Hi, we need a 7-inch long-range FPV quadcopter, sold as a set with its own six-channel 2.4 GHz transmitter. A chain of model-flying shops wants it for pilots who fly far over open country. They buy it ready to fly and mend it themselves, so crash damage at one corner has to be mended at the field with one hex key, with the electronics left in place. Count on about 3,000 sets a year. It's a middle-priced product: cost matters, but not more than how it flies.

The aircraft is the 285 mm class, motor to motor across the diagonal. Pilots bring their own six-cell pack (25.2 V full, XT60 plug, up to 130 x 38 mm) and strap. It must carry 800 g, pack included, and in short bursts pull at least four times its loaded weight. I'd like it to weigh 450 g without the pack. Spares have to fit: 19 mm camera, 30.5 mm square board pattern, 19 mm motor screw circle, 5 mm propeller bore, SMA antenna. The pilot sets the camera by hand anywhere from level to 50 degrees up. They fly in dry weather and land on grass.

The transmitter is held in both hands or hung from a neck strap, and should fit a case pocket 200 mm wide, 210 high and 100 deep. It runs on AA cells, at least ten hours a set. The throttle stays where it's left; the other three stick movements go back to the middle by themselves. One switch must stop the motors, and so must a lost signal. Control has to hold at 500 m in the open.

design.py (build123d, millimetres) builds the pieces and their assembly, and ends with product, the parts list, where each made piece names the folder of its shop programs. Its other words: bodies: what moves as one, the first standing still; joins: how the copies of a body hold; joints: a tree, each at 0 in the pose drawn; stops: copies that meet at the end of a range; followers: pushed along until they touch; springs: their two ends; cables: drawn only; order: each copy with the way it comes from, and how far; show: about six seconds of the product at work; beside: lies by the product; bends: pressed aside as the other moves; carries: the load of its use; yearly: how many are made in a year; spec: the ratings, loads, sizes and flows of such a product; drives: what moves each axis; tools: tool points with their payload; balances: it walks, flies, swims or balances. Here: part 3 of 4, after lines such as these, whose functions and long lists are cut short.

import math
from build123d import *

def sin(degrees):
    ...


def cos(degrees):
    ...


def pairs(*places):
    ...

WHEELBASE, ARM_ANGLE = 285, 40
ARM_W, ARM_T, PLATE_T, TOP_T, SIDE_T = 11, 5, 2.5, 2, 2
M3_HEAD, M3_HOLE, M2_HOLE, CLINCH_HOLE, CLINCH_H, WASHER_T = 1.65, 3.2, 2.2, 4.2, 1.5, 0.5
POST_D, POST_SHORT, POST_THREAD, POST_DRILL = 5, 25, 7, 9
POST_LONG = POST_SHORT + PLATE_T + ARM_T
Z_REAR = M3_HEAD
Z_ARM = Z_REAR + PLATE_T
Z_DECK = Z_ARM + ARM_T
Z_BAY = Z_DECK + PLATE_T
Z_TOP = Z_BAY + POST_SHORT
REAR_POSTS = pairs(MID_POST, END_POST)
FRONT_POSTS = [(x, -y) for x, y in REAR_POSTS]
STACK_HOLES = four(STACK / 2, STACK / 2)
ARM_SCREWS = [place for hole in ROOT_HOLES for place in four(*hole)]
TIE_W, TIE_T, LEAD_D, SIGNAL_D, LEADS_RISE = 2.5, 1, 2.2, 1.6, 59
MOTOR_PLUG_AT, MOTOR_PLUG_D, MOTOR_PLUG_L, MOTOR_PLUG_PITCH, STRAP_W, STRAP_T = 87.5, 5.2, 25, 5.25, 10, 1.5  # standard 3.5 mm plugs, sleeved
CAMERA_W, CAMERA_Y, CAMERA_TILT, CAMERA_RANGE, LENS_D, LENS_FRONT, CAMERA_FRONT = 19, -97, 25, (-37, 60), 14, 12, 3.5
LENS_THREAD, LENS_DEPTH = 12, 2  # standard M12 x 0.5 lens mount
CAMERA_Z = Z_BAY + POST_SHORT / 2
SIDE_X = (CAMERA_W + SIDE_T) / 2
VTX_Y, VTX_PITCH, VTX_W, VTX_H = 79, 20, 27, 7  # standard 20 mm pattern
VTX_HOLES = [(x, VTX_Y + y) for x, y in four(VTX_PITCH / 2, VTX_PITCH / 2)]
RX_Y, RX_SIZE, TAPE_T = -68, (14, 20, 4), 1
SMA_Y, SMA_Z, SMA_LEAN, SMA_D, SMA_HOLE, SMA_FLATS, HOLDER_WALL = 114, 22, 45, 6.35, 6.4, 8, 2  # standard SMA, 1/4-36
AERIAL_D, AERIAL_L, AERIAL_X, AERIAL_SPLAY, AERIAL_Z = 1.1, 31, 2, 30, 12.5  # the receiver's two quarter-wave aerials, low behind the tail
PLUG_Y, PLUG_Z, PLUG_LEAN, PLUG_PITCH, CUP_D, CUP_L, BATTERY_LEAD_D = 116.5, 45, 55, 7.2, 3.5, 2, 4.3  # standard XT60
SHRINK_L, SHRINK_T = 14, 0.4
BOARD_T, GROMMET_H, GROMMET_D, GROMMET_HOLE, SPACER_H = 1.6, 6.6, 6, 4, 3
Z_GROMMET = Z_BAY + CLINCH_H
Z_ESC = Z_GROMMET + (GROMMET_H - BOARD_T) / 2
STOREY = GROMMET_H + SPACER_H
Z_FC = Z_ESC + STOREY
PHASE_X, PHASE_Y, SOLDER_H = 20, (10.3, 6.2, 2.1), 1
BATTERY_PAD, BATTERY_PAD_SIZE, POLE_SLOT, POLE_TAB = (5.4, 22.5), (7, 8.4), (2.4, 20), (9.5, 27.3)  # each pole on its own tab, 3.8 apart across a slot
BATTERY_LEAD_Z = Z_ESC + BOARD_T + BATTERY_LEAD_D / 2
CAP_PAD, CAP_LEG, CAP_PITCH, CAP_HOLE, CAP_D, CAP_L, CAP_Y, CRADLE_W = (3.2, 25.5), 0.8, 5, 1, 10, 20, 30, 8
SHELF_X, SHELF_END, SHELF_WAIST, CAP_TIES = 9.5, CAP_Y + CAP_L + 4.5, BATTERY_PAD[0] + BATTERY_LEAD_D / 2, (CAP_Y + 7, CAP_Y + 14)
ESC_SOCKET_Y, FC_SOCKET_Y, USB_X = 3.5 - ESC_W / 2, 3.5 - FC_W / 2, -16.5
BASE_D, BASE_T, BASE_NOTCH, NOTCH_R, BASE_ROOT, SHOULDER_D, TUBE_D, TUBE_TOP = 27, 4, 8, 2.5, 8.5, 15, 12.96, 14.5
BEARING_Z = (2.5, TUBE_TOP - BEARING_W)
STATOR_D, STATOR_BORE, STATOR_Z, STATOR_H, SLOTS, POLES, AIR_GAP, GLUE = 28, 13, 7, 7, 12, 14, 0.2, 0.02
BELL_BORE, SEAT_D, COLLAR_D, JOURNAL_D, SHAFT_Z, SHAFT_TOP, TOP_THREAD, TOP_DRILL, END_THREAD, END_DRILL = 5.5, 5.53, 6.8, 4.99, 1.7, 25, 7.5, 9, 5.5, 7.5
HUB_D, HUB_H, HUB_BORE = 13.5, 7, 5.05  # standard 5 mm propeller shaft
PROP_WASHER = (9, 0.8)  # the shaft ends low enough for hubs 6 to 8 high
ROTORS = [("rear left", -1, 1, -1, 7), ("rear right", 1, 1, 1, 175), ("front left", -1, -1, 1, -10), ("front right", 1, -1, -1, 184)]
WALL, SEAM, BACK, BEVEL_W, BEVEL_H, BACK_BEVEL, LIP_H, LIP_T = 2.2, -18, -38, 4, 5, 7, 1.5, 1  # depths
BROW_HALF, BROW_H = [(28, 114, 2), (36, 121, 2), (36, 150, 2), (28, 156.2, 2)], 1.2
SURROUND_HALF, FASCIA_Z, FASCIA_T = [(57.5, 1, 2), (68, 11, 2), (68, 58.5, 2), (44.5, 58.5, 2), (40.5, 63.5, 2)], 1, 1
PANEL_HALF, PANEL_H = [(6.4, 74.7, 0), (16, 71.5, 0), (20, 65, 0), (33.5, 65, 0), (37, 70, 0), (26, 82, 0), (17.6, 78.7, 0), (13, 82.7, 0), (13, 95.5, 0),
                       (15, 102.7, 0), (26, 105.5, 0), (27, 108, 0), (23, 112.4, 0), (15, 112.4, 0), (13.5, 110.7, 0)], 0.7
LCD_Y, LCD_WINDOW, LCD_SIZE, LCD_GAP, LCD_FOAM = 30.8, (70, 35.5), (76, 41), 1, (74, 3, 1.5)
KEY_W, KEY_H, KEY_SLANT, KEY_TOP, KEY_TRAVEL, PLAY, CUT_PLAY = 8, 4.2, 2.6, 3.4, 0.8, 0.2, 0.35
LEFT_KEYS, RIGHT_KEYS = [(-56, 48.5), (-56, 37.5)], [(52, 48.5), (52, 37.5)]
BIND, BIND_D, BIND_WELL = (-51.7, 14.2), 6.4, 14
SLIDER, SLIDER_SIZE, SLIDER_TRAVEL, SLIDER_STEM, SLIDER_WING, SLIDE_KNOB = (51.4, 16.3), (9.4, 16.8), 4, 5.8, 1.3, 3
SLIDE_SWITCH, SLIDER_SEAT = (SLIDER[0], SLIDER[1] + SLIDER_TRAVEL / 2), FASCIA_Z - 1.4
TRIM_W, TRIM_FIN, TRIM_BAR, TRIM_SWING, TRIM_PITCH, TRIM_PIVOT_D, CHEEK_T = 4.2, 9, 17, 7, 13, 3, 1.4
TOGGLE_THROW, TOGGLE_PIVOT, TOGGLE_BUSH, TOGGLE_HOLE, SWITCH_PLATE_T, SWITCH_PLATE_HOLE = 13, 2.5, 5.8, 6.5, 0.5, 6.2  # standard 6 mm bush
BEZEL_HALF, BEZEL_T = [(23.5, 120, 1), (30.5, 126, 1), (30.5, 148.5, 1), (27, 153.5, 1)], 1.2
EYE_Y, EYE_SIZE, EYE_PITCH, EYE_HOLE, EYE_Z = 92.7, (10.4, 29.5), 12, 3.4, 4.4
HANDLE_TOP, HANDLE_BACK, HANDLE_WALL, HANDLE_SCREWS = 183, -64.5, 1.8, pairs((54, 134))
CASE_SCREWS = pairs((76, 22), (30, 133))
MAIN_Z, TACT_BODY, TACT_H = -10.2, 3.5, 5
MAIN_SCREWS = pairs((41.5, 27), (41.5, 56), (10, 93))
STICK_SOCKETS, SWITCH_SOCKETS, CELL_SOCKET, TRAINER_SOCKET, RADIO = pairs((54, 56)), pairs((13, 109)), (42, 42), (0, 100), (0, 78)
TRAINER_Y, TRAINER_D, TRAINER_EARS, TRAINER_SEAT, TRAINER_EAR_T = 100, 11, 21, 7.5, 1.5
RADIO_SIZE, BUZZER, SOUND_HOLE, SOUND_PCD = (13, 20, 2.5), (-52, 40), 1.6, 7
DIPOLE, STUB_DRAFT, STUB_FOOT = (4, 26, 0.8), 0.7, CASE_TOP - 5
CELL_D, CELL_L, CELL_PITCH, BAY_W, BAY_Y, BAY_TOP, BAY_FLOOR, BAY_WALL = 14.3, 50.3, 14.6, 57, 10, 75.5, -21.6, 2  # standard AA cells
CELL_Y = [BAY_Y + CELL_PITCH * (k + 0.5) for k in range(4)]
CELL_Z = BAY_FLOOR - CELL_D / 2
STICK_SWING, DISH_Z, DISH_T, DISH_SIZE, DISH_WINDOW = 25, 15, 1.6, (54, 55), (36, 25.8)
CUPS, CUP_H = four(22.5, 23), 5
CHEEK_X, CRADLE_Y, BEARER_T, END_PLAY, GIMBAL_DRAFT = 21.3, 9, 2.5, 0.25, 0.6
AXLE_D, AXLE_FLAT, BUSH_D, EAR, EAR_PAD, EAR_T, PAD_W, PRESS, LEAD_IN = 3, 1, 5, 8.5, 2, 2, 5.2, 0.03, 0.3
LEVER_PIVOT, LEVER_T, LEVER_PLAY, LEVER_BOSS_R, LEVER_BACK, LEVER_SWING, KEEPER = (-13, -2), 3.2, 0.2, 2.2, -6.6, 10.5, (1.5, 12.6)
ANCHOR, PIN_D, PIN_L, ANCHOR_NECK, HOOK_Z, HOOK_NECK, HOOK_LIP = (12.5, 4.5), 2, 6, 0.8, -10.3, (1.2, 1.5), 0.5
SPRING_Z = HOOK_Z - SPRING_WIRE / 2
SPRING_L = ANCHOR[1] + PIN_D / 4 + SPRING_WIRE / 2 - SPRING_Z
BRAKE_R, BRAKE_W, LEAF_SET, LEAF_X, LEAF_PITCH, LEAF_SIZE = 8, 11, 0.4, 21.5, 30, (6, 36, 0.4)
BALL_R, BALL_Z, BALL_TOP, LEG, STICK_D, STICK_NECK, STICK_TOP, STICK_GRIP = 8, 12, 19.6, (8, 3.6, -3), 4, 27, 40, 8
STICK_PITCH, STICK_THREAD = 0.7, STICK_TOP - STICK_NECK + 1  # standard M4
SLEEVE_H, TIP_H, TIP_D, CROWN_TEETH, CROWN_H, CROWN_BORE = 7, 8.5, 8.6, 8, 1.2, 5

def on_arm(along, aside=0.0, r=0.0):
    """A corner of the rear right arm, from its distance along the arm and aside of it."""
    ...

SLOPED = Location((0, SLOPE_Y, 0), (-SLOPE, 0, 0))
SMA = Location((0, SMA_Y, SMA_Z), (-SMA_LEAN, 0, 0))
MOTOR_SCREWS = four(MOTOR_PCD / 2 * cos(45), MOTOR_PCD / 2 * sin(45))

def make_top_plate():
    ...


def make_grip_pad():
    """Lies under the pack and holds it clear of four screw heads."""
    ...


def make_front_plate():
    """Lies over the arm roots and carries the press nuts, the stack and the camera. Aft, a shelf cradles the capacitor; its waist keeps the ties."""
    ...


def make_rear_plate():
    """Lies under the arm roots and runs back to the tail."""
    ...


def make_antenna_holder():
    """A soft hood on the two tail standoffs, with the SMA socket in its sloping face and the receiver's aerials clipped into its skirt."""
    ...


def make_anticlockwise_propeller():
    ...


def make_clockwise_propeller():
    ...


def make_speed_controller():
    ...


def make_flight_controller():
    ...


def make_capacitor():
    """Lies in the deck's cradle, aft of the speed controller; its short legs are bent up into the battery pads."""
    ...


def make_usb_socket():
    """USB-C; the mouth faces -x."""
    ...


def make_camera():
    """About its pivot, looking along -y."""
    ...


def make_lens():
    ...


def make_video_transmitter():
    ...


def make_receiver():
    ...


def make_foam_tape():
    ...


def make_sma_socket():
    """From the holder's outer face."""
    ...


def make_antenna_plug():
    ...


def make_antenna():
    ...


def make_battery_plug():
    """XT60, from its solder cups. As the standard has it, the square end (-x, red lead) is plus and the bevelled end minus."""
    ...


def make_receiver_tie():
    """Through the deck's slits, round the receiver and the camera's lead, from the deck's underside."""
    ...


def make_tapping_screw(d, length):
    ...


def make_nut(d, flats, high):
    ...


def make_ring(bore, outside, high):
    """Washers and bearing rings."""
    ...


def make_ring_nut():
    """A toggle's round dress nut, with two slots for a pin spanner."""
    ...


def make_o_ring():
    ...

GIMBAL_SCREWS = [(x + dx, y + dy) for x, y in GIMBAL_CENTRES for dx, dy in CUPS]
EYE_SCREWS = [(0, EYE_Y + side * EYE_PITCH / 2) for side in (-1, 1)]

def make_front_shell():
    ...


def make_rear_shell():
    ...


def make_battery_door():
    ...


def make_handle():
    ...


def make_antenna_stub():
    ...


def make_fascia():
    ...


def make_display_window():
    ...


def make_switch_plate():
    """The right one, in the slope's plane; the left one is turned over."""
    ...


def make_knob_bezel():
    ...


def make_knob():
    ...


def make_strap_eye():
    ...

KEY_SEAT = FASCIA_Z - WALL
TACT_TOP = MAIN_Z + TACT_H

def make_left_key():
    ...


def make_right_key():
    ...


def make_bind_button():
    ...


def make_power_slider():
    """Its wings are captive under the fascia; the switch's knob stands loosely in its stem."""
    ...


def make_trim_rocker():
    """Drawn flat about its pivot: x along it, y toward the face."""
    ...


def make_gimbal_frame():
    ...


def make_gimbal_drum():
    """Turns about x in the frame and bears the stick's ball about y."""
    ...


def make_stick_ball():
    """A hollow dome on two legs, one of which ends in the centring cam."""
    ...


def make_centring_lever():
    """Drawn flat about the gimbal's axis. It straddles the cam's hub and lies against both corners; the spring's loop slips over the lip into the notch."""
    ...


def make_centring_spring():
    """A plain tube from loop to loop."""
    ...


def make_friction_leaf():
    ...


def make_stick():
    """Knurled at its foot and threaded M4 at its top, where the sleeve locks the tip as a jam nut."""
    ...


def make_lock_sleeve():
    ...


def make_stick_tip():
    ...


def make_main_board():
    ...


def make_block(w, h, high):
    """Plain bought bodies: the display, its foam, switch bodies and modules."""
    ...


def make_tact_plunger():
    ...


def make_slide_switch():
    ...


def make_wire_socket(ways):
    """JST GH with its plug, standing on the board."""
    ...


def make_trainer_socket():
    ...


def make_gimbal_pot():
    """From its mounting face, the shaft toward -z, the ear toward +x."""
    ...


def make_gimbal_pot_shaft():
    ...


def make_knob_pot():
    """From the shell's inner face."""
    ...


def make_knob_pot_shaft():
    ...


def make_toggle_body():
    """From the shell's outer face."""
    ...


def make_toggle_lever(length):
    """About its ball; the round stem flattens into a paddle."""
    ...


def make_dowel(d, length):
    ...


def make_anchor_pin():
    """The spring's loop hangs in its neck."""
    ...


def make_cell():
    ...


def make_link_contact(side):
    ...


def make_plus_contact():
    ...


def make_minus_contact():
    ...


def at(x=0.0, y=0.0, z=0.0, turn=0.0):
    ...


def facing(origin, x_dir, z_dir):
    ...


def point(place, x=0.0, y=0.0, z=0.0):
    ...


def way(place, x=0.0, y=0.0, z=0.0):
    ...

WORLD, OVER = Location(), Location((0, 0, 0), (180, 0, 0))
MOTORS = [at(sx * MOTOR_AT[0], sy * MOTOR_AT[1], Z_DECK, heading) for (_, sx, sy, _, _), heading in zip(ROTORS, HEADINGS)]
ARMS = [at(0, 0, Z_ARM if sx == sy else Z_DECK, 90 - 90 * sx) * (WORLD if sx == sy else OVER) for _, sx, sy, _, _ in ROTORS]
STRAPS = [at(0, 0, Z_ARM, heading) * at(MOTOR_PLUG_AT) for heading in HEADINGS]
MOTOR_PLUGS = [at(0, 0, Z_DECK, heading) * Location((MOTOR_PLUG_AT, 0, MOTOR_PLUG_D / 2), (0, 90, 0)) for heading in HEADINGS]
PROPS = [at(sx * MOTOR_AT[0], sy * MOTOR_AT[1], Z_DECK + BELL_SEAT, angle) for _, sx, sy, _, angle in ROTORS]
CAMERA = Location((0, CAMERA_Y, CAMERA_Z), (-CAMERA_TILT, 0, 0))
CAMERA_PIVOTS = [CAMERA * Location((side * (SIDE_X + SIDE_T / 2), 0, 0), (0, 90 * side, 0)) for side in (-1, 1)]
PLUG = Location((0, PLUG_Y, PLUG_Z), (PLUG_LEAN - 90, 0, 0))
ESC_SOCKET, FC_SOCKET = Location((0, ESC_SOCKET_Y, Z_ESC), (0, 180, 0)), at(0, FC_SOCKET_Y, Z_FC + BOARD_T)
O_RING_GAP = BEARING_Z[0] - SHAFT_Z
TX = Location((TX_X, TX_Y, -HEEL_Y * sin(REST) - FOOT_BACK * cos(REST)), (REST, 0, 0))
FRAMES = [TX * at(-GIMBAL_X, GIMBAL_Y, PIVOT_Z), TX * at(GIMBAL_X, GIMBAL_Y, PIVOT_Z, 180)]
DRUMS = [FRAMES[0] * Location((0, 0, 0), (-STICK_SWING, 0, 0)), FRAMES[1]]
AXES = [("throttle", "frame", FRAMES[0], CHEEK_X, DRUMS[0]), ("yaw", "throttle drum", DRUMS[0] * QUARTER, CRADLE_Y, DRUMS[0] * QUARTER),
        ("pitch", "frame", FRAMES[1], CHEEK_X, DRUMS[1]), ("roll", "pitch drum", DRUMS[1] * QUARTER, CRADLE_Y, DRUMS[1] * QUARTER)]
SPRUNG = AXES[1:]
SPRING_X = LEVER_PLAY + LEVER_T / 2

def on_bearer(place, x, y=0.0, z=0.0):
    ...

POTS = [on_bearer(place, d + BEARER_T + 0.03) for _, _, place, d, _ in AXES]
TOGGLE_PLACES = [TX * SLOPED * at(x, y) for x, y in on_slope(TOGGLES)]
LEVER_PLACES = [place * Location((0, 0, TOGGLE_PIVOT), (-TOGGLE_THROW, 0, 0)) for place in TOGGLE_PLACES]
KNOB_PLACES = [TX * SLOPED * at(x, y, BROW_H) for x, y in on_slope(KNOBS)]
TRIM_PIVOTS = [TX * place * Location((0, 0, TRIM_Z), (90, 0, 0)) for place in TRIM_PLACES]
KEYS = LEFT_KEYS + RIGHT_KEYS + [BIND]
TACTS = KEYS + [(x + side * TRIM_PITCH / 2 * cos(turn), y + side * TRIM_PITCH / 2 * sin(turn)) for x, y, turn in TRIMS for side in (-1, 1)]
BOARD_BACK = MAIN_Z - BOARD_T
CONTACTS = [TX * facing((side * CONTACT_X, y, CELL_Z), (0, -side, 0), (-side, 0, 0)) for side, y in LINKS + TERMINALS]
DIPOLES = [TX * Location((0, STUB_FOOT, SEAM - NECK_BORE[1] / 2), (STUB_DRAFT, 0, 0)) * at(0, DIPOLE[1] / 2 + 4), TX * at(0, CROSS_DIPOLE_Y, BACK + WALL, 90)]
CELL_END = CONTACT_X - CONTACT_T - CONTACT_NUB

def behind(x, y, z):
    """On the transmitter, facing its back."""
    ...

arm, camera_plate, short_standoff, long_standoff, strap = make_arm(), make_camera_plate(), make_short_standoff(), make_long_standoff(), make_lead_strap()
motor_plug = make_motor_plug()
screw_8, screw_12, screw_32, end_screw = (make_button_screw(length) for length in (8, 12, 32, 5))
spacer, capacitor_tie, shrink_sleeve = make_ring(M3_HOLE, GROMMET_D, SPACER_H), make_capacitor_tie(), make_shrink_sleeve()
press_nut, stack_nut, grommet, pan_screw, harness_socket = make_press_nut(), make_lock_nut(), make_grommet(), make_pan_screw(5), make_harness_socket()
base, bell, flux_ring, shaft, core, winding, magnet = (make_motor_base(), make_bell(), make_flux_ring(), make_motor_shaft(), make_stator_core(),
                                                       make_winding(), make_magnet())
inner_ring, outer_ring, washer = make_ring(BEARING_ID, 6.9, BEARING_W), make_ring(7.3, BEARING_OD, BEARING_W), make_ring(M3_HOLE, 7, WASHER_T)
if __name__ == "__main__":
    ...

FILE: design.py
    o_ring, propeller_washer = make_o_ring(), make_ring(M3_HOLE, *PROP_WASHER)
    clockwise, anticlockwise = make_clockwise_propeller(), make_anticlockwise_propeller()
    gimbal_frame, drum, ball, stick, sleeve, tip = make_gimbal_frame(), make_gimbal_drum(), make_stick_ball(), make_stick(), make_lock_sleeve(), make_stick_tip()
    pot, pot_shaft, dowel, lever, spring = make_gimbal_pot(), make_gimbal_pot_shaft(), make_dowel(AXLE_D, 8), make_centring_lever(), make_centring_spring()
    lever_pin, anchor_pin, small_screw, case_screw = make_dowel(PIN_D, PIN_L), make_anchor_pin(), make_tapping_screw(2.2, 6.5), make_tapping_screw(2.9, 9.5)
    toggle, short_lever, long_lever, toggle_nut = make_toggle_body(), make_toggle_lever(13), make_toggle_lever(26), make_ring_nut()
    knob, knob_pot, knob_shaft, pot_nut, switch_plate = make_knob(), make_knob_pot(), make_knob_pot_shaft(), make_nut(7, 9, 2), make_switch_plate()
    left_key, right_key, rocker, tact, plunger = make_left_key(), make_right_key(), make_trim_rocker(), make_block(6, 6, TACT_BODY), make_tact_plunger()
    stick_socket, switch_socket, cell, link, foam = make_wire_socket(6), make_wire_socket(5), make_cell(), make_link_contact(1), make_block(*LCD_FOAM)

    assembly = Compound(children=[
        at(0, 0, Z_REAR) * make_rear_plate(),  # Rear plate-1
        at(0, 0, Z_DECK) * make_front_plate(),  # Front plate-1
        at(0, 0, Z_TOP) * make_top_plate(),  # Top plate-1
        at(0, 0, Z_TOP + TOP_T) * make_grip_pad(),  # Grip pad-1
        *[place * arm for place in ARMS],  # Arm
        *[facing((x - SIDE_T / 2, CAMERA_Y, CAMERA_Z), (0, 1, 0), (1, 0, 0)) * camera_plate for x in (-SIDE_X, SIDE_X)],  # Camera plate
        *[at(x, y, Z_BAY) * short_standoff for x, y in FRONT_POSTS],  # Short standoff
        *[at(x, y, Z_ARM) * long_standoff for x, y in REAR_POSTS],  # Long standoff
        *[at(x, y, z) * OVER * screw_8 for posts, z in ((FRONT_POSTS, Z_DECK), (REAR_POSTS, Z_REAR)) for x, y in posts],  # Standoff screw
        *[at(x, y, Z_TOP + TOP_T) * screw_8 for x, y in FRONT_POSTS + REAR_POSTS],  # Standoff screw
        *[at(x, y, Z_BAY) * press_nut for x, y in ARM_SCREWS + STACK_HOLES],  # Press nut
        *[at(x, y, Z_REAR) * OVER * screw_12 for x, y in ARM_SCREWS],  # Arm screw
        *[at(x, y, Z_REAR) * OVER * screw_32 for x, y in STACK_HOLES],  # Stack screw
        *[at(x, y, Z_GROMMET + k * STOREY) * grommet for k in range(2) for x, y in STACK_HOLES],  # Grommet
        *[at(x, y, Z_GROMMET + GROMMET_H) * spacer for x, y in STACK_HOLES],  # Stack spacer
        *[at(x, y, Z_GROMMET + STOREY + GROMMET_H) * stack_nut for x, y in STACK_HOLES],  # Stack nut
        at(0, 0, Z_ESC) * make_speed_controller(),  # Speed controller-1
        at(0, 0, Z_FC) * make_flight_controller(),  # Flight controller-1
        *[place * harness_socket for place in (ESC_SOCKET, FC_SOCKET)],  # Harness socket
        at(USB_X, 0, Z_FC + BOARD_T) * make_usb_socket(),  # USB socket-1
        WORLD * make_capacitor(),  # Capacitor-1
        *[at(0, y, Z_DECK, 90) * capacitor_tie for y in CAP_TIES],  # Capacitor tie
        PLUG * make_battery_plug(),  # Battery plug-1
        *[PLUG * at(x, y) * shrink_sleeve for x, y in pairs((PLUG_PITCH / 2, 0))],  # Shrink sleeve
        CAMERA * make_camera(),  # Camera-1
        CAMERA * Location((0, -CAMERA_FRONT, 0), (90, 0, 0)) * make_lens(),  # Lens-1
        *[place * pan_screw for place in CAMERA_PIVOTS],  # Camera screw
        at(0, VTX_Y, Z_ARM) * make_video_transmitter(),  # Video transmitter-1
        *[at(x, y, Z_REAR) * OVER * pan_screw for x, y in VTX_HOLES],  # Video screw
        at(0, RX_Y, Z_BAY) * make_foam_tape(),  # Foam tape-1
        at(0, RX_Y, Z_BAY + TAPE_T) * make_receiver(),  # Receiver-1
        at(0, RX_Y, Z_DECK, 90) * make_receiver_tie(),  # Receiver tie-1
        WORLD * make_antenna_holder(),  # Antenna holder-1
        SMA * make_sma_socket(),  # SMA socket-1
        SMA * make_ring(SMA_HOLE, 10, WASHER_T),  # SMA washer-1
        SMA * at(0, 0, WASHER_T) * make_nut(SMA_D, SMA_FLATS, 1.8),  # SMA nut-1
        SMA * make_antenna_plug(),  # Antenna plug-1
        SMA * make_antenna(),  # Antenna-1
        *[place * motor_plug for place in MOTOR_PLUGS],  # Motor plug
        *[place * strap for place in STRAPS],  # Lead strap
        *[place * base for place in MOTORS],  # Motor base
        *[place * at(x, y, -ARM_T) * OVER * screw_8 for place in MOTORS for x, y in MOTOR_SCREWS],  # Motor screw
        *[place * core for place in MOTORS],  # Stator core
        *[place * winding for place in MOTORS],  # Winding
        *[place * at(0, 0, z) * outer_ring for place in MOTORS for z in BEARING_Z],  # Bearing outer ring
        *[place * at(0, 0, z) * inner_ring for place in MOTORS for z in BEARING_Z],  # Bearing inner ring
        *[place * shaft for place in MOTORS],  # Motor shaft
        *[place * bell for place in MOTORS],  # Bell
        *[place * flux_ring for place in MOTORS],  # Flux ring
        *[place * at(turn=360 * k / POLES) * magnet for place in MOTORS for k in range(POLES)],  # Magnet
        *[place * at(0, 0, SHAFT_Z + O_RING_GAP / 2) * o_ring for place in MOTORS],  # O-ring
        *[place * at(0, 0, SHAFT_Z - WASHER_T) * washer for place in MOTORS],  # End washer
        *[place * at(0, 0, SHAFT_Z - WASHER_T) * OVER * end_screw for place in MOTORS],  # End screw
        *[place * clockwise for place, rotor in zip(PROPS, ROTORS) if rotor[3] < 0],  # Clockwise propeller
        *[place * anticlockwise for place, rotor in zip(PROPS, ROTORS) if rotor[3] > 0],  # Anticlockwise propeller
        *[place * at(0, 0, HUB_H) * propeller_washer for place in PROPS],  # Propeller washer
        *[place * at(0, 0, HUB_H + PROP_WASHER[1]) * screw_8 for place in PROPS],  # Propeller screw

        TX * make_front_shell(),  # Front shell-1
        TX * make_rear_shell(),  # Rear shell-1
        TX * make_battery_door(),  # Battery door-1
        TX * make_handle(),  # Handle-1
        TX * at(0, 0, SEAM) * make_antenna_stub(),  # Antenna stub-1
        *[place * make_block(*DIPOLE) for place in DIPOLES],  # Dipole
        *[behind(x, y, SEAM - 2) * case_screw for x, y in CASE_SCREWS],  # Case screw
        *[TX * at(x, y, BACK + WALL) * case_screw for x, y in HANDLE_SCREWS],  # Case screw
        TX * at(0, 0, FASCIA_Z) * make_fascia(),  # Fascia-1
        TX * at(0, LCD_Y, FASCIA_Z) * make_display_window(),  # Display window-1
        *[TX * SLOPED * place * switch_plate for place in (Location((0, 0, SWITCH_PLATE_T), (0, 180, 0)), WORLD)],  # Switch plate

        TX * SLOPED * at(0, 0, BROW_H) * make_knob_bezel(),  # Knob bezel-1
        TX * at(0, EYE_Y, PANEL_H) * make_strap_eye(),  # Strap eye-1
        *[behind(x, y, -WALL) * small_screw for x, y in EYE_SCREWS],  # Eye screw
        *[place * toggle for place in TOGGLE_PLACES[::3]],  # Short toggle
        *[place * short_lever for place in LEVER_PLACES[::3]],  # Short lever
        TOGGLE_PLACES[1] * toggle,  # Long toggle-1
        LEVER_PLACES[1] * long_lever,  # Long lever-1
        TOGGLE_PLACES[2] * toggle,  # Three-way toggle-1
        LEVER_PLACES[2] * long_lever,  # Three-way lever-1
        *[place * at(0, 0, SWITCH_PLATE_T) * toggle_nut for place in TOGGLE_PLACES],  # Toggle nut
        *[place * at(0, 0, -WALL) * knob_pot for place in KNOB_PLACES],  # Knob potentiometer
        *[place * at(0, 0, -WALL) * knob_shaft for place in KNOB_PLACES],  # Knob shaft
        *[place * at(0, 0, BEZEL_T) * pot_nut for place in KNOB_PLACES],  # Potentiometer nut
        *[place * at(0, 0, BEZEL_T + 0.4) * knob for place in KNOB_PLACES],  # Knob
        *[TX * at(x, y) * left_key for x, y in LEFT_KEYS],  # Left key
        *[TX * at(x, y) * right_key for x, y in RIGHT_KEYS],  # Right key
        TX * at(*BIND) * make_bind_button(),  # Bind button-1
        TX * at(*SLIDER) * make_power_slider(),  # Power slider-1
        *[place * rocker for place in TRIM_PIVOTS],  # Trim rocker
        *[place * gimbal_frame for place in FRAMES],  # Gimbal frame
        *[behind(x, y, -WALL - CUP_H - DISH_T) * small_screw for x, y in GIMBAL_SCREWS],  # Gimbal screw
        *[place * drum for place in DRUMS],  # Gimbal drum
        *[place * ball for place in DRUMS],  # Stick ball
        *[place * stick for place in DRUMS],  # Stick
        *[place * at(0, 0, STICK_NECK) * sleeve for place in DRUMS],  # Lock sleeve
        *[place * at(0, 0, STICK_NECK + SLEEVE_H) * tip for place in DRUMS],  # Stick tip
        *[place * pot for place in POTS],  # Stick potentiometer
        *[on_bearer(turning, d + BEARER_T + 0.03) * pot_shaft for _, _, _, d, turning in AXES],  # Potentiometer shaft
        *[place * at(EAR, 0, EAR_PAD + EAR_T) * small_screw for place in POTS],  # Potentiometer screw
        *[on_bearer(place, -d - BEARER_T - EAR_PAD) * dowel for _, _, place, d, _ in AXES],  # Pivot pin
        *[on_bearer(place, LEVER_PLAY - d) * lever for _, _, place, d, _ in SPRUNG],  # Centring lever
        *[on_bearer(place, LEVER_PLAY + LEVER_T - PIN_L - d, *LEVER_PIVOT) * lever_pin for _, _, place, d, _ in SPRUNG],  # Lever pin
        *[on_bearer(place, SPRING_X + 1.5 * ANCHOR_NECK - PIN_L - d, *ANCHOR) * anchor_pin for _, _, place, d, _ in SPRUNG],  # Anchor pin
        *[place * at(SPRING_X - d, ANCHOR[0], SPRING_Z) * spring for _, _, place, d, _ in SPRUNG],  # Centring spring
        FRAMES[0] * at(LEAF_X, 0, LEAF_SET - BRAKE_R - LEAF_SIZE[2]) * make_friction_leaf(),  # Friction leaf-1
        *[FRAMES[0] * at(LEAF_X, side * LEAF_PITCH / 2, LEAF_SET - BRAKE_R - LEAF_SIZE[2]) * OVER * small_screw for side in (-1, 1)],  # Leaf screw
        TX * at(0, 0, BOARD_BACK) * make_main_board(),  # Main board-1
        *[behind(x, y, BOARD_BACK) * small_screw for x, y in MAIN_SCREWS],  # Board screw
        TX * at(0, LCD_Y, MAIN_Z) * make_block(*LCD_SIZE, KEY_SEAT - LCD_GAP - MAIN_Z),  # Display-1
        *[TX * at(0, LCD_Y + side * (LCD_SIZE[1] - LCD_FOAM[1]) / 2, KEY_SEAT - LCD_GAP) * foam for side in (-1, 1)],  # Display foam
        *[TX * at(x, y, MAIN_Z) * tact for x, y in TACTS],  # Key switch
        *[TX * at(x, y, MAIN_Z) * plunger for x, y in TACTS],  # Key plunger
        TX * at(*SLIDE_SWITCH, MAIN_Z) * make_slide_switch(),  # Slide switch-1
        TX * at(*SLIDER, TACT_TOP - 2) * make_block(SLIDE_KNOB, SLIDE_KNOB, 2 - TACT_TOP),  # Slide knob-1
        *[behind(x, y, BOARD_BACK) * stick_socket for x, y in STICK_SOCKETS],  # Stick socket
        *[behind(x, y, BOARD_BACK) * switch_socket for x, y in SWITCH_SOCKETS],  # Switch socket
        behind(*CELL_SOCKET, BOARD_BACK) * make_wire_socket(2),  # Cell socket-1
        behind(*TRAINER_SOCKET, BOARD_BACK) * make_wire_socket(3),  # Trainer lead socket-1
        behind(*RADIO, BOARD_BACK) * make_block(*RADIO_SIZE),  # Radio module-1
        TX * at(0, TRAINER_Y, BACK) * make_trainer_socket(),  # Trainer socket-1
        *[TX * at(x, y, BACK + TRAINER_SEAT + TRAINER_EAR_T) * small_screw for x, y in pairs((TRAINER_EARS / 2, TRAINER_Y))],  # Socket screw
        *[place * link for place in CONTACTS[:3:2]],  # Right link contact
        CONTACTS[1] * make_link_contact(-1),  # Left link contact-1
        CONTACTS[3] * make_minus_contact(),  # Minus contact-1
        CONTACTS[4] * make_plus_contact(),  # Plus contact-1
        *[TX * facing((side * (CELL_END - CELL_L), y, CELL_Z), (0, 1, 0), (side, 0, 0)) * cell for side, y in zip((1, -1, 1, -1), CELL_Y)],  # Cell
    ])


# ---------------------------------------------------------------- the product

def copies(name, count, first=1):
    return [f"{name}-{k}" for k in range(first, first + count)]


def share(name, each, n):
    """The copies that belong to the n-th of several like groups."""
    return copies(name, each, each * (n - 1) + 1)


def made(name, material, finish, **more):
    return {name: {"folder": name.lower().replace(" ", "_"), "material": material, "finish": finish, **more}}


def bought(what, finish=None, material=None, grams=None, **more):
    return {"bought": what, **{k: v for k, v in (("finish", finish), ("material", material), ("grams", grams)) if v}, **more}


def thread(male, d, pitch, start, end):
    return {"male": male, "d": d, "pitch": pitch, "from": list(start), "to": list(end)}


def along_z(male, d, pitch, z0, z1, x=0.0, y=0.0):
    return thread(male, d, pitch, (x, y, z0), (x, y, z1))


def put(names, place=WORLD, side=(0, 0, 1), travel=40):
    return {"put": [names] if isinstance(names, str) else names, "from": way(place, *side), "travel": travel}


def hinge(name, on, moves, place, axis, swing=None, **more):
    return {"name": name, "type": "hinge", "on": on, "moves": moves, "at": point(place), "axis": way(place, *axis), **({"range": swing} if swing else {}), **more}


def run(d, finish, *points):
    """A cable through (body, place, point, direction)."""
    return {"d": d, "finish": finish, "through": [[body, point(place, *p), way(place, *Vector(heading).normalized())] for body, place, p, heading in points]}


def fixed(place, *points):
    return [("frame", place, p, heading) for p, heading in points]


CARBON = "phenolic laminate"  # no carbon sheet is stocked, so the arms, which need its stiffness, are bought in ready cut
BLACK, CARBON_LOOK, BRONZE, RED = "#222326 plastic", "#2e2f30 plastic", "#a6927f", "#b3202e anodised"
BELOW = (0, 0, -1)
PROP_NAMES = ["Clockwise propeller-1", "Anticlockwise propeller-1", "Anticlockwise propeller-2", "Clockwise propeller-2"]
TOGGLE_NAMES = [("Short toggle-1", "Short lever-1"), ("Long toggle-1", "Long lever-1"), ("Three-way toggle-1", "Three-way lever-1"), ("Short toggle-2", "Short lever-2")]
KEY_NAMES = [("up", "Left key-1"), ("down", "Left key-2"), ("ok", "Right key-1"), ("cancel", "Right key-2"), ("bind", "Bind button-1")]
TRIM_NAMES = ["throttle trim", "pitch trim", "yaw trim", "roll trim"]
TURNING = ["throttle drum", "yaw stick", "pitch drum", "roll stick"]
SOCKETS = copies("Stick socket", 2) + copies("Switch socket", 2) + ["Cell socket-1", "Trainer lead socket-1", "Radio module-1"]
CONTACT_NAMES = copies("Right link contact", 2) + ["Left link contact-1", "Minus contact-1", "Plus contact-1"]
STATOR = "wound stator 2807, 12 slots, 1300 rpm/V, 25.2 V 45 A"
CAMERA_UNIT = "FPV camera 19 mm, 1200 lines, 2.1 mm lens, 5 V 0.5 W"
ANTENNA_UNIT = "5.8 GHz antenna with SMA plug"
TACT_UNIT = "tactile switch 6 x 6 x 5 with silicone plunger, closes at 0.4 mm, 12 V 50 mA"
SLIDE_UNIT = "slide switch, 4 mm travel, 30 V 0.5 A"
STICK_POT, KNOB_POT = "joystick potentiometer 5k, 3 mm flatted shaft", "rotary potentiometer 5k, 9 mm, M7 bush, split 6 mm knurled shaft"
TOGGLE_KINDS = [("Short", "on-on, short paddle", 0.8), ("Long", "on-on, long paddle", 1.6), ("Three-way", "on-off-on, long paddle", 1.6)]
TOGGLE_UNIT = "miniature toggle switch, {}, M6 bush, 30 V 3 A"
TOGGLE_THREAD = [along_z(True, 6, 0.75, -WALL, TOGGLE_BUSH)]


def post_threads(length):
    return [along_z(False, 3, 0.5, 0, POST_THREAD), along_z(False, 3, 0.5, length, length - POST_THREAD)]


pieces = {
    **made("Rear plate", CARBON, CARBON_LOOK), **made("Front plate", CARBON, CARBON_LOOK), **made("Top plate", CARBON, CARBON_LOOK),
    "Arm": bought("arm routed to drawing from 5 mm carbon plate", CARBON_LOOK, "carbon fibre", 17), **made("Camera plate", CARBON, CARBON_LOOK),
    **made("Short standoff", "aluminium 6061-T6", "#2a2a2c anodised", threads=post_threads(POST_SHORT)),
    **made("Long standoff", "aluminium 6061-T6", "#2a2a2c anodised", threads=post_threads(POST_LONG)),
    **made("Antenna holder", "TPU", BLACK),
    **made("Motor base", "aluminium 7075-T6", f"{BRONZE} anodised", threads=[along_z(False, 3, 0.5, 0, BASE_T, x, y) for x, y in MOTOR_SCREWS]),
    **made("Bell", "aluminium 7075-T6", "#2c2826 anodised"), **made("Flux ring", "mild steel S235", f"{BRONZE} paint"),
    **made("Motor shaft", "stainless steel 420", "stainless steel",
           threads=[along_z(False, 3, 0.5, SHAFT_TOP, SHAFT_TOP - TOP_THREAD), along_z(False, 3, 0.5, SHAFT_Z, SHAFT_Z + END_THREAD)]),
    **made("Clockwise propeller", "PA6-GF30", "#34363b plastic"), **made("Anticlockwise propeller", "PA6-GF30", "#34363b plastic"),
    **made("Speed controller", "FR4", "#1c1c1e plastic"), **made("Flight controller", "FR4", "#1c1c1e plastic"),
    "Standoff screw": bought("ISO7380 M3x8", "blackened steel"), "Arm screw": bought("ISO7380 M3x12", "blackened steel"),
    "Stack screw": bought("ISO7380 M3x32", "blackened steel"), "Motor screw": bought("ISO7380 M3x8", "blackened steel"),
    "End screw": bought("ISO7380 M3x5"), "End washer": bought("ISO7089 M3", "brass"), "O-ring": bought("ORING 5x1"),
    "Camera screw": bought("ISO7045 M2x5", "blackened steel"), "Video screw": bought("ISO7045 M2x5", "blackened steel"),
    "Press nut": bought("CLINCH M3"),  # a broaching nut, whose knurled shank cuts into the laminate
    "Stack nut": bought("ISO10511 M3"), "Stack spacer": bought("nylon spacer 3.2 x 6 x 3", BLACK, "PA6", 0.07),
    "Bearing outer ring": bought("BEARING 685"), "Bearing inner ring": bought("BEARING 685"),
    "Propeller screw": bought("ISO7380 M3x8", "blackened steel"), "Propeller washer": bought("large washer 3.2 x 9 x 0.8", "steel", "steel", 0.35),
    "Stator core": bought(STATOR, "#3a3d3c paint", "electrical steel", 13), "Winding": bought(STATOR, "copper", "copper", 9),
    "Magnet": bought("arc magnet N52H 7 x 5.2 x 1.2", "nickel", "neodymium", 0.33),
    "Grommet": bought("stack grommet M3 for a 4 mm hole", "#3558b8 rubber", "silicone", 0.13),
    "Harness socket": bought("JST SH socket and plug, 8 ways", "white plastic", "PA6", 0.2),
    "USB socket": bought("USB-C socket, 16 pins", "stainless steel", "stainless steel", 0.6),
    "Capacitor": bought("electrolytic capacitor 1000 uF 35 V, 10 x 20", BLACK, "aluminium", 3),
    "Battery plug": bought("XT60 plug, 60 A, on 12 AWG leads", "#f0c22e plastic", "PA6", 4),
    "Shrink sleeve": bought("adhesive-lined heat-shrink sleeve 6 x 14", "#222326 rubber", "rubber", 0.1),
    "Camera": bought(CAMERA_UNIT, "#9c1f2b plastic", "ABS", 4,
                     threads=[thread(False, 2, 0.4, (side * CAMERA_W / 2, 0, 0), (side * (CAMERA_W / 2 - 4), 0, 0)) for side in (-1, 1)]
                     + [thread(False, LENS_THREAD, 0.5, (0, -CAMERA_FRONT, 0), (0, LENS_DEPTH + 0.3 - CAMERA_FRONT, 0))]),
    "Lens": bought(CAMERA_UNIT, "#2b2c31 plastic", "glass", 3, threads=[along_z(True, LENS_THREAD, 0.5, -LENS_DEPTH, 2.5)]),
    "Video transmitter": bought("5.8 GHz video transmitter 25 to 800 mW, 7 to 26 V 4 W, in a heat sink case", "#2a2a2c paint", "aluminium", 9,
                                threads=[along_z(False, 2, 0.4, 0, 4.5, x, y - VTX_Y) for x, y in VTX_HOLES]),
    "Receiver": bought("2.4 GHz serial receiver with two coaxial aerials, sleeved, 5 V 0.2 W", BLACK, "FR4", 3),
    "Foam tape": bought("double-sided foam tape 12 x 18 x 1", "#38383a rubber", "foam", 0.1),
    "SMA socket": bought("SMA bulkhead socket on a coaxial pigtail", "gold", "brass", 3, threads=[along_z(True, SMA_D, 0.706, -HOLDER_WALL, 9)]),
    "SMA washer": bought("SMA washer 6.4 x 10 x 0.5", "gold", "brass", 0.2),
    "SMA nut": bought("SMA nut 1/4-36", "gold", "brass", 0.4, threads=[along_z(False, SMA_D, 0.706, 0, 1.8)]),
    "Antenna plug": bought(ANTENNA_UNIT, "gold", "brass", 2.5, threads=[along_z(False, SMA_D, 0.706, 4.5, 9)]),
    "Antenna": bought(ANTENNA_UNIT, BLACK, "PC", 4),
    **{f"{name} tie": bought("cable tie 2.5 x 100", BLACK, "PA6", 0.2, flexible=True) for name in ("Receiver", "Capacitor")},
    "Lead strap": bought("hook-and-loop strap 10 x 80", BLACK, "PA6", 0.7, flexible=True),
    "Motor plug": bought("three 3.5 mm gold plugs and sockets in one numbered soft sleeve, 20 A, 45 A in bursts", "#222326 rubber", "brass", 5.4),
    "Grip pad": bought("self-adhesive silicone grip pad 130 x 30 x 3, die-cut", "#38383a rubber", "silicone", 13.5),

    **made("Front shell", "ABS", BLACK), **made("Rear shell", "ABS", BLACK), **made("Battery door", "ABS", BLACK),
    **made("Handle", "ABS", "#3a3d43 plastic"), **made("Antenna stub", "ABS", BLACK),
    **made("Fascia", "acrylic", "#565b6e plastic"), **made("Display window", "acrylic", "clear"),
    **made("Switch plate", "aluminium 5052-H32", "#3d52cc anodised"), **made("Knob bezel", "ABS", "#a9adb5 paint"),
    **made("Strap eye", "zinc", "chrome"), **made("Knob", "ABS", "chrome"), **made("Trim rocker", "ABS", "chrome"),
    **made("Left key", "ABS", "chrome"), **made("Right key", "ABS", "chrome"), **made("Power slider", "ABS", "chrome"), **made("Bind button", "ABS", BLACK),
    **made("Gimbal frame", "PA6-GF30", "#161617 plastic"), **made("Gimbal drum", "PA6-GF30", "#1b1b1c plastic"), **made("Stick ball", "PA6-GF30", "#161617 plastic"),
    **made("Centring lever", "acetal (POM)", "white plastic"), **made("Centring spring", "spring steel", "steel"),
    **made("Friction leaf", "stainless spring steel 301", "stainless steel", flexible=True),
    **made("Stick", "free-cutting steel 11SMnPb30", "nickel", threads=[along_z(True, STICK_D, STICK_PITCH, STICK_TOP, STICK_TOP - STICK_THREAD)]),
    **made("Lock sleeve", "aluminium 6061-T6", RED, threads=[along_z(False, STICK_D, STICK_PITCH, 0, SLEEVE_H)]),
    **made("Stick tip", "aluminium 6061-T6", RED, threads=[along_z(False, STICK_D, STICK_PITCH, 0, TIP_H - CROWN_H)]),
    **made("Main board", "FR4", "#1f7a45 plastic"),
    "Case screw": bought("TAPPING 2.9x9.5"),
    **{f"{name} screw": bought("TAPPING 2.2x6.5") for name in ("Eye", "Gimbal", "Potentiometer", "Leaf", "Board", "Socket")},
    "Pivot pin": bought("ISO 8745 half-length grooved pin 3 x 8", "steel", "steel", 0.45),
    "Lever pin": bought("DIN 1472 half-length grooved pin 2 x 6", "steel", "steel", 0.15),  # both are grooved in the bearer and plain in what turns
    "Anchor pin": bought("DIN 1469 grooved spring anchor pin 2 x 6", "steel", "steel", 0.15),
    **{f"{name} toggle": bought(TOGGLE_UNIT.format(kind), "nickel", "brass", 3, threads=TOGGLE_THREAD) for name, kind, _ in TOGGLE_KINDS},
    **{f"{name} lever": bought(TOGGLE_UNIT.format(kind), "chrome", "brass", grams) for name, kind, grams in TOGGLE_KINDS},
    "Toggle nut": bought("slotted ring nut M6 x 0.75", "chrome", "brass", 0.5, threads=[along_z(False, 6, 0.75, 0, 2)]),
    "Knob potentiometer": bought(KNOB_POT, "zinc", "zinc", 3, threads=[along_z(True, 7, 0.75, 0, WALL + BEZEL_T + 2)]),
    "Knob shaft": bought(KNOB_POT, "aluminium", "aluminium", 0.8),
    "Potentiometer nut": bought("panel nut M7 x 0.75", "nickel", "brass", 0.5, threads=[along_z(False, 7, 0.75, 0, 2)]),
    "Stick potentiometer": bought(STICK_POT, "#2f6b4f plastic", "PBT", 1.2), "Potentiometer shaft": bought(STICK_POT, "steel", "steel", 0.4),
    "Display": bought("LCD module 128 x 64 with backlight frame, 3.3 V 0.1 W", "#7d9a6e plastic", "glass", 26),
    "Display foam": bought("self-adhesive foam strip 74 x 3 x 1.5", "#38383a rubber", "foam", 0.05),
    "Key switch": bought(TACT_UNIT, BLACK, "PA6", 0.2), "Key plunger": bought(TACT_UNIT, "#9a9a9a rubber", "silicone", 0.02),
    "Slide switch": bought(SLIDE_UNIT, "steel", "steel", 1), "Slide knob": bought(SLIDE_UNIT, BLACK, "acetal (POM)", 0.1),
    "Stick socket": bought("JST GH socket and plug, 6 ways", "white plastic", "PA6", 0.3),
    "Switch socket": bought("JST GH socket and plug, 5 ways", "white plastic", "PA6", 0.3),
    "Cell socket": bought("JST GH socket and plug, 2 ways", "white plastic", "PA6", 0.2),
    "Trainer lead socket": bought("JST GH socket and plug, 3 ways", "white plastic", "PA6", 0.2),
    "Radio module": bought("2.4 GHz radio module A7105 with amplifier and two antenna ports, 3.3 V 0.3 W", "nickel", "FR4", 2),
    "Dipole": bought("2.4 GHz printed dipole antenna with adhesive back, on a coaxial lead", "copper", "FR4", 0.3),
    "Trainer socket": bought("mini-DIN panel socket", BLACK, "PA6", 3),
    **{f"{hand} link contact": bought(f"AA twin battery contact with spring, {hand.lower()} hand", "nickel", "spring steel", 1.3) for hand in ("Left", "Right")},
    "Minus contact": bought("AA battery contact with spring and solder tab", "nickel", "spring steel", 0.7),
    "Plus contact": bought("AA battery contact with solder tab", "nickel", "spring steel", 0.5),
    "Cell": bought("CELL AA"),
}

bodies = {"frame": ["Rear plate-1"], "camera": ["Camera-1", "Lens-1", *copies("Camera screw", 2)], "power slider": ["Power slider-1", "Slide knob-1"]}
joints, joins, locked, stops, followers, springs, bends, drives, order = [], [], [], [], [], [], [], [], []

# Rotors
for n, ((name, _, _, sense, _), place, prop) in enumerate(zip(ROTORS, MOTORS, PROP_NAMES), 1):
    magnets, inner, outer = share("Magnet", POLES, n), share("Bearing inner ring", 2, n), share("Bearing outer ring", 2, n)
    bodies[f"{name} rotor"] = [f"{piece}-{n}" for piece in ("Motor shaft", "Bell", "Flux ring", "O-ring", "End washer", "End screw", "Propeller washer", "Propeller screw")]
    bodies[f"{name} rotor"] += [prop] + magnets + inner
    joints.append(hinge(f"{name} rotor", "frame", f"{name} rotor", place * at(0, 0, STATOR_Z), (0, 0, sense)))
    drives.append({"joint": f"{name} rotor", "by": [f"Stator core-{n}", magnets[0]], "rated": 0.15, "peak": 0.33, "speed": 21500 * 6, "brake": False})
    joins += [[f"Stator core-{n}", f"Motor base-{n}", "glue"], [f"Motor shaft-{n}", f"Bell-{n}", "press"], [f"Flux ring-{n}", f"Bell-{n}", "glue"]]
    joins += [[ring, f"Motor base-{n}", "press"] for ring in outer]
    joins += [[magnet, f"Flux ring-{n}", "glue"] for magnet in magnets]
    joins += [[f"Lead strap-{n}", piece, "tie"] for piece in (f"Arm-{n}", f"Motor plug-{n}")]
    locked += [(f"{end} screw-{n}", f"Motor shaft-{n}") for end in ("End", "Propeller")] + [(screw_name, f"Motor base-{n}") for screw_name in share("Motor screw", 4, n)]
    order += [
        {"group": f"bell {n}", "steps": [put(f"Bell-{n}"), put(f"Flux ring-{n}", side=BELOW), put(magnets, side=BELOW), put(f"Motor shaft-{n}", side=BELOW)]},
        {"group": f"motor {n}", "steps": [put(f"Motor base-{n}"), put([outer[0], inner[0]], side=BELOW), put([outer[1], inner[1]]), put([f"Stator core-{n}", f"Winding-{n}"]),
                                          put(f"@bell {n}"), *[put(f"{piece}-{n}", side=BELOW) for piece in ("O-ring", "End washer", "End screw")]]}]

# Airframe, stack and radios
joints.append(hinge("camera tilt", "frame", "camera", CAMERA, (-1, 0, 0), [tilt - CAMERA_TILT for tilt in CAMERA_RANGE], holds_by=["Camera screw-1", "Camera plate-1"]))
joins += [[nut, "Front plate-1", "press"] for nut in copies("Press nut", 12)]
joins += [["Harness socket-1", "Speed controller-1", "solder"], ["Capacitor-1", "Speed controller-1", "solder"], ["Harness socket-2", "Flight controller-1", "solder"],
          ["USB socket-1", "Flight controller-1", "solder"], ["Foam tape-1", "Front plate-1", "glue"], ["Grip pad-1", "Top plate-1", "glue"], ["Receiver-1", "Foam tape-1", "glue"],
          ["Receiver tie-1", "Receiver-1", "tie"]]
joins += [[tie, "Front plate-1", "tie"] for tie in copies("Capacitor tie", 2)] + [[sleeve, "Battery plug-1", "glue"] for sleeve in copies("Shrink sleeve", 2)]
joins += [["Antenna holder-1", name, "press"] for name in copies("Long standoff", 2, 3)]  # its soft sleeves stretch over them
locked += zip(copies("Standoff screw", 16), 2 * (copies("Short standoff", 4) + copies("Long standoff", 4)))
locked += zip(copies("Arm screw", 8) + copies("Stack screw", 4), copies("Press nut", 12))
locked += [(name, "Video transmitter-1") for name in copies("Video screw", 4)] + [(name, "Camera-1") for name in copies("Camera screw", 2)]
joins += [[name, tapped, "glue"] for name, tapped in locked]  # medium thread lock, which a key undoes; a nylon patch on the propeller screws
order += [
    {"group": "deck", "steps": [put("Front plate-1"), put(copies("Press nut", 12))]},
    {"group": "speed controller", "steps": [put("Speed controller-1"), put("Harness socket-1", side=BELOW), put("Capacitor-1", side=BELOW), put(copies("Grommet", 4))]},
    {"group": "flight controller", "steps": [put("Flight controller-1"), put(["Harness socket-2", "USB socket-1"]), put(copies("Grommet", 4, 5))]},
    {"group": "camera", "steps": [put(["Camera-1", "Lens-1"]), *[put(f"{piece}-{n}", side=(side, 0, 0)) for n, side in ((1, -1), (2, 1))
                                                                 for piece in ("Camera plate", "Camera screw")]]},
    {"group": "antenna holder", "steps": [put("Antenna holder-1"), put("SMA socket-1", SMA, BELOW), put("SMA washer-1", SMA), put("SMA nut-1", SMA)]},
    {"group": "battery plug", "steps": [put("Battery plug-1"), put(copies("Shrink sleeve", 2), PLUG, BELOW)]},
    put("Rear plate-1"), *[put(arm) for arm in copies("Arm", 4)], put("@deck"), put(copies("Arm screw", 8) + copies("Stack screw", 4), side=BELOW),
    put(copies("Short standoff", 4) + copies("Long standoff", 4)), put(copies("Standoff screw", 8), side=BELOW),
    *[put(f"@motor {n}") for n in range(1, 5)], put(copies("Motor screw", 16), side=BELOW),
    put("@speed controller"), put(copies("Stack spacer", 4)), put("@flight controller"), put(copies("Stack nut", 4)),
    put("Video transmitter-1"), put(copies("Video screw", 4), side=BELOW), put("Foam tape-1"), put("Receiver-1"), put("@camera"), put("@antenna holder"),
    put(["Antenna plug-1", "Antenna-1"], SMA), put("@battery plug"), put(copies("Motor plug", 4)),
    {"put": copies("Lead strap", 4) + copies("Capacitor tie", 2) + ["Receiver tie-1"], "in_place": "tied"},
    put("Top plate-1"), put(copies("Standoff screw", 8, 9)), put("Grip pad-1"), put(PROP_NAMES), put(copies("Propeller washer", 4)),
    put(copies("Propeller screw", 4))]

# Gimbals
gimbal_steps = []
for n, ((name, on, place, d, _), moves) in enumerate(zip(AXES, TURNING), 1):
    g, outer_axis = (n + 1) // 2, d == CHEEK_X
    bearing, turning = (f"Gimbal frame-{g}", f"Gimbal drum-{g}") if outer_axis else (f"Gimbal drum-{g}", f"Stick ball-{g}")
    bodies[moves] = [turning, f"Potentiometer shaft-{n}"] + ([] if outer_axis else [f"Stick-{g}", f"Lock sleeve-{g}", f"Stick tip-{g}"])
    bodies[on] += [f"Stick potentiometer-{n}", f"Potentiometer screw-{n}", f"Pivot pin-{n}"]
    swing = [0, 2 * STICK_SWING] if name == "throttle" else [-STICK_SWING, STICK_SWING]
    joints.append(hinge(name, on, moves, place, (1, 0, 0), swing, **({"holds_by": ["Friction leaf-1", turning]} if name == "throttle" else {})))
    stops += [{"joint": name, "at": end, "between": [turning, bearing]} for end in swing]
    joins += [[f"Pivot pin-{n}", bearing, "press"], [f"Potentiometer shaft-{n}", turning, "press"]]
    steps = [put([f"Stick potentiometer-{n}", f"Potentiometer shaft-{n}"], place, (1, 0, 0)), put(f"Potentiometer screw-{n}", place, (1, 0, 0)),
             put(f"Pivot pin-{n}", place, (-1, 0, 0))]
    if name == "throttle":
        steps += [put("Friction leaf-1", place, BELOW), put(copies("Leaf screw", 2), place, BELOW)]
    else:
        lever, pin, anchor, spring = (f"{piece}-{n - 1}" for piece in ("Centring lever", "Lever pin", "Anchor pin", "Centring spring"))
        bodies[f"{name} lever"] = [lever]
        bodies[on] += [pin, anchor, spring]
        joints.append(hinge(f"{name} lever", on, f"{name} lever", place * at(-d, *LEVER_PIVOT), (-1, 0, 0), [0, LEVER_SWING]))
        followers.append({"joint": f"{name} lever", "between": [lever, turning], "toward": -1})
        springs.append({"copy": spring, "from": [f"{name} lever", point(place, SPRING_X - d, ANCHOR[0], SPRING_Z)],
                        "to": [on, point(place, SPRING_X - d, ANCHOR[0], SPRING_Z + SPRING_L)]})
        joins += [[pin, bearing, "press"], [anchor, bearing, "press"]]
        steps += [put(anchor, place, (-1, 0, 0)), put(spring, place, BELOW), put(lever, place, BELOW), put(pin, place, (-1, 0, 0))]
    gimbal_steps.append(steps)
for g in (1, 2):
    drum_place = DRUMS[g - 1]
    joins.append([f"Stick-{g}", f"Stick ball-{g}", "press"])
    order += [
        {"group": f"stick {g}", "steps": [put(f"{piece}-{g}", drum_place) for piece in ("Stick ball", "Stick", "Lock sleeve", "Stick tip")]},
        {"group": f"drum {g}", "steps": [put(f"Gimbal drum-{g}"), put(f"@stick {g}", drum_place, BELOW, 60), *gimbal_steps[2 * g - 1]]},
        {"group": f"gimbal {g}", "steps": [put(f"Gimbal frame-{g}"), put(f"@drum {g}", drum_place, BELOW, 70), *gimbal_steps[2 * g - 2]]}]

# Switches, knobs and keys
switch_steps = []
for n, ((switch, lever), place, ball_place) in enumerate(zip(TOGGLE_NAMES, TOGGLE_PLACES, LEVER_PLACES), 1):
    name = f"switch {'ABCD'[n - 1]}"
    bodies[name] = [lever]
    joints.append(hinge(name, "frame", name, ball_place, (1, 0, 0), [0, 2 * TOGGLE_THROW], holds_by=[switch, lever]))
    stops += [{"joint": name, "at": end, "between": [lever, switch]} for end in (0, 2 * TOGGLE_THROW)]
    switch_steps += [{"put": [switch, lever], "path": [way(place, 0, 0, -WALL - TOGGLE_BUSH - 0.2), way(ball_place, 0, 0, -45)]},
                     {"put": [f"Toggle nut-{n}"], "path": [way(place, 0, 0, TOGGLE_BUSH - SWITCH_PLATE_T + 0.1), way(ball_place, 0, 0, 35)]}]
for n, place in enumerate(KNOB_PLACES, 1):
    name, pot, shaft = f"knob {'AB'[n - 1]}", f"Knob potentiometer-{n}", f"Knob shaft-{n}"
    bodies[name] = [f"Knob-{n}", shaft]
    joints.append(hinge(name, "frame", name, place, (0, 0, 1), [-150, 150], holds_by=[pot, shaft]))
    joins.append([f"Knob-{n}", shaft, "press"])
    switch_steps += [put([pot, shaft], place, BELOW), put(f"Potentiometer nut-{n}", place), put(f"Knob-{n}", place)]
for n, ((name, cap), (x, y)) in enumerate(zip(KEY_NAMES, KEYS), 1):
    bodies[f"{name} key"] = [cap]
    joints.append({"name": f"{name} key", "type": "slide", "on": "frame", "moves": f"{name} key", "at": point(TX, x, y), "axis": way(TX, *BELOW), "range": [0, KEY_TRAVEL]})
    stops += [{"joint": f"{name} key", "at": 0, "between": [cap, "Front shell-1"]}, {"joint": f"{name} key", "at": KEY_TRAVEL, "between": [cap, f"Key switch-{n}"]}]
    bends.append([f"Key plunger-{n}", cap])
for n, (name, place) in enumerate(zip(TRIM_NAMES, TRIM_PIVOTS), 1):
    bodies[name] = [f"Trim rocker-{n}"]
    joints.append(hinge(name, "frame", name, place, (0, 0, 1), [-TRIM_SWING, TRIM_SWING]))
    stops += [{"joint": name, "at": end, "between": [f"Trim rocker-{n}", "Front shell-1"]} for end in (-TRIM_SWING, TRIM_SWING)]
    bends += [[plunger, f"Trim rocker-{n}"] for plunger in copies("Key plunger", 2, len(KEYS) + 2 * n - 1)]
joints.append({"name": "power", "type": "slide", "on": "frame", "moves": "power slider", "at": point(TX, *SLIDER, TACT_TOP), "axis": way(TX, 0, 1, 0),
               "range": [0, SLIDER_TRAVEL], "holds_by": ["Slide switch-1", "Slide knob-1"]})
stops += [{"joint": "power", "at": end, "between": ["Slide knob-1", "Slide switch-1"]} for end in (0, SLIDER_TRAVEL)]

# Transmitter case and board
joins += [[part, "Main board-1", "solder"] for part in copies("Key switch", len(TACTS)) + SOCKETS + ["Display-1", "Slide switch-1"]]
joins += [[part, "Rear shell-1", "press"] for part in CONTACT_NAMES]  # their tabs have barbs, which aren't drawn
joins += [[part, "Front shell-1", "glue"] for part in ("Fascia-1", "Display window-1")]  # by adhesive transfer tape
joins += [[part, "Display-1", "glue"] for part in copies("Display foam", 2)] + [["Battery door-1", "Rear shell-1", "snap"]]
joins += [["Dipole-1", "Antenna stub-1", "glue"], ["Dipole-2", "Rear shell-1", "glue"]]
order += [
    {"group": "main board", "steps": [put("Main board-1"), *[put([f"Key switch-{n}", f"Key plunger-{n}"], TX) for n in range(1, len(TACTS) + 1)],
                                      put(["Slide switch-1", "Slide knob-1"], TX), put("Display-1", TX), put(copies("Display foam", 2), TX), put(SOCKETS, TX, BELOW)]},
    {"group": "back", "steps": [put("Rear shell-1"), put("Handle-1", TX, BELOW), put(copies("Case screw", 2, 5), TX), put("Trainer socket-1", TX),
                                put(copies("Socket screw", 2), TX), put("Dipole-2", TX), put(CONTACT_NAMES, TX, BELOW)]},
    {"group": "stub", "steps": [put("Antenna stub-1"), put("Dipole-1", DIPOLES[0], (0, -1, 0))]},
    {"group": "transmitter", "steps": [
        put("Front shell-1"), put(["Strap eye-1", "Knob bezel-1", *copies("Switch plate", 2)], TX), put(copies("Eye screw", 2), TX, BELOW), *switch_steps,
        put([cap for _, cap in KEY_NAMES] + copies("Trim rocker", 4), TX, BELOW), put("@gimbal 1", TX, BELOW, 70), put("@gimbal 2", TX, BELOW, 70),
        put(copies("Gimbal screw", 8), TX, BELOW), put("@main board", TX, BELOW), put(copies("Board screw", 6), TX, BELOW),
        put("Power slider-1", TX), put("Fascia-1", TX), put("Display window-1", TX), put("@stub", TX, BELOW), put("@back", TX, BELOW, 60), put(copies("Case screw", 4), TX, BELOW),
        *[put(cell, TX, BELOW) for cell in copies("Cell", 4)],
        {**put("Battery door-1", TX, (0, 0.4, -1)), "turn": {"at": point(TX, 0, BAY_Y, BACK + WALL), "axis": way(TX, -1, 0, 0), "angle": 14}}]},
    put("@transmitter", travel=100)]


def phase_lead(sx, sy, k):
    """From the winding to its plug on the arm, and on in a bundle round the stack screw and over the transistors to the solder on its pad."""
    aside, top, (bend, lift) = (k - 1) * LEAD_D, Z_ESC + BOARD_T + SOLDER_H + LEAD_D / 2, ((6.7, 0.3), (6.9, 2.7), (8.7, 1.5))[k]
    inward, lying = (-cos(ARM_ANGLE), -sin(ARM_ANGLE)), Z_DECK + LEAD_D / 2 + 0.05
    spread, high = (k - 1) * MOTOR_PLUG_PITCH, Z_DECK + MOTOR_PLUG_D / 2
    outer = [((*on_arm(WHEELBASE / 2 - 11, aside)[:2], Z_DECK + 4.2), (*inward, -0.3)), ((*on_arm(WHEELBASE / 2 - 26, aside)[:2], lying), (*inward, 0)),
             ((*on_arm(MOTOR_PLUG_AT + MOTOR_PLUG_L / 2, spread)[:2], high), (*inward, 0))]
    inner = [((*on_arm(MOTOR_PLUG_AT - MOTOR_PLUG_L / 2, spread)[:2], high), (*inward, 0)), ((*on_arm(LEADS_RISE, aside)[:2], lying), (*inward, 0)),
             ((17, 17 + bend, top + lift - 0.6), (-1, 0, 0.15)), ((17 - bend, 17, top + lift), (0, -1, 0)),
             ((PHASE_X - 4, PHASE_Y[k], top + 0.3), (1, 0, 0)), ((PHASE_X, PHASE_Y[k], top), (1, 0, 0))]
    return [run(LEAD_D, "#25262b rubber", *fixed(WORLD, *[((sx * x, sy * y, z), (sx * u, sy * v, w)) for (x, y, z), (u, v, w) in path]))
            for path in (outer, inner)]


def battery_lead(side, finish):
    """From its pad along the capacitor, under both ties, and up into its sleeve."""
    x, y = side * BATTERY_PAD[0], BATTERY_PAD[1]
    return run(BATTERY_LEAD_D, finish, *fixed(WORLD, *[((x, along, BATTERY_LEAD_Z), (0, 1, 0)) for along in (y, CAP_Y + CAP_L)], ((0.8 * x, 90, 24), (0, 1, 0.2))),
               *fixed(PLUG, *[((side * PLUG_PITCH / 2, 0, -back), (0, 0, 1)) for back in (SHRINK_L, CUP_L)]))

def aerial(side, place):
    """The receiver's coaxial lead runs over the stack and through the holder's clip; its bared end stands clear of frame and pack."""
    end, low = RX_Y + RX_SIZE[1] / 2, -AERIAL_D / 2
    return run(AERIAL_D, "#55575c rubber", *fixed(WORLD, ((side * 5.5, end, Z_BAY + TAPE_T + 2), (0, 1, 0)), ((side * 7, -24, Z_TOP - 3), (0, 1, 0)),
                                                  ((side * 7, 20, Z_TOP - 3), (0, 1, 0)), ((side * 10, 60, 22), (0, 1, -0.4)),
                                                  ((side * 6, 98, AERIAL_Z + 1), (-0.2 * side, 1, 0)), ((side * 1, 114, AERIAL_Z), (-0.1 * side, 1, 0))),
               *fixed(place, ((0, -2, low), (0, 1, 0)), ((0, 2, low), (0, 1, 0)), ((0, AERIAL_L, low - 6), (0, 1, -0.3))))


# Aircraft: the pack's 25.2 V (25 A cruising, 60 A without pause, 180 A for five seconds) comes by the XT60 and two 12 AWG leads to the speed controller,
# which drives each motor by three 18 AWG leads (20 A rated, 45 A peak) and brakes it through them. Its 40 V bridges lose 7 W at the rated current and 34 W at
# the peak, which warms the board by 25 K; the capacitor and a clamp diode take the spikes, and its processors cut the throttle at 120 C. The harness takes
# 25.2 V (0.6 A), four throttle signals and the current reading to the flight controller, which limits the current and makes 10 V (1 A) for the video
# transmitter, 5 V (1 A) for camera and receiver, and 3.3 V for itself; diodes keep USB and pack apart. The receiver has two aerials at the tail. Switch A
# disarms the motors over the radio, as does a lost signal; the plug isolates everything. As on all such aircraft there is no fuse; the pack and its strap
# are the pilot's own. The harness is flat and has no twist: it joins pin 1 under the speed controller to pin 8 on top of the flight controller, and so on.
# A TVS array at the USB socket guards the flight controller's data pair.
# Transmitter: four AA cells, 6 V (0.15 A), go by the cell socket, a 0.5 A resettable fuse, the slide switch and a diode to the 3.3 V regulator. Each stick
# potentiometer has three wires to its stick socket, each knob and toggle its wires to a switch socket; coaxial leads run from the radio module to two crossed
# dipoles. Every lead to the rear shell has a loop, so that it is plugged in with the case 60 mm open.
# Signal wires that run together are drawn as one cable
FC_TOP, PLUG_TOP, WIRE, COAX = Z_FC + BOARD_T + 0.8, BOARD_BACK - 5.7, "#b8412c rubber", "#8d8d8d rubber"
DIPOLE_FEED = ((0, 2 - DIPOLE[1] / 2, DIPOLE[2] + 0.55), (0, 1, 0))
# The yaw potentiometer swings away from its socket as the throttle closes, so its lead has a slack bow beside the socket
DRUM_LEADS = [[((-57, 94, -33), (0, -1, 0)), ((-59, 76, -33), (-0.5, -1, 0)), ((-72, 60, -31), (0, -1, 0)), ((-64, 53, -29), (1, 0, 0.3))],
              [((57, 72, -33), (0, -1, 0))]]
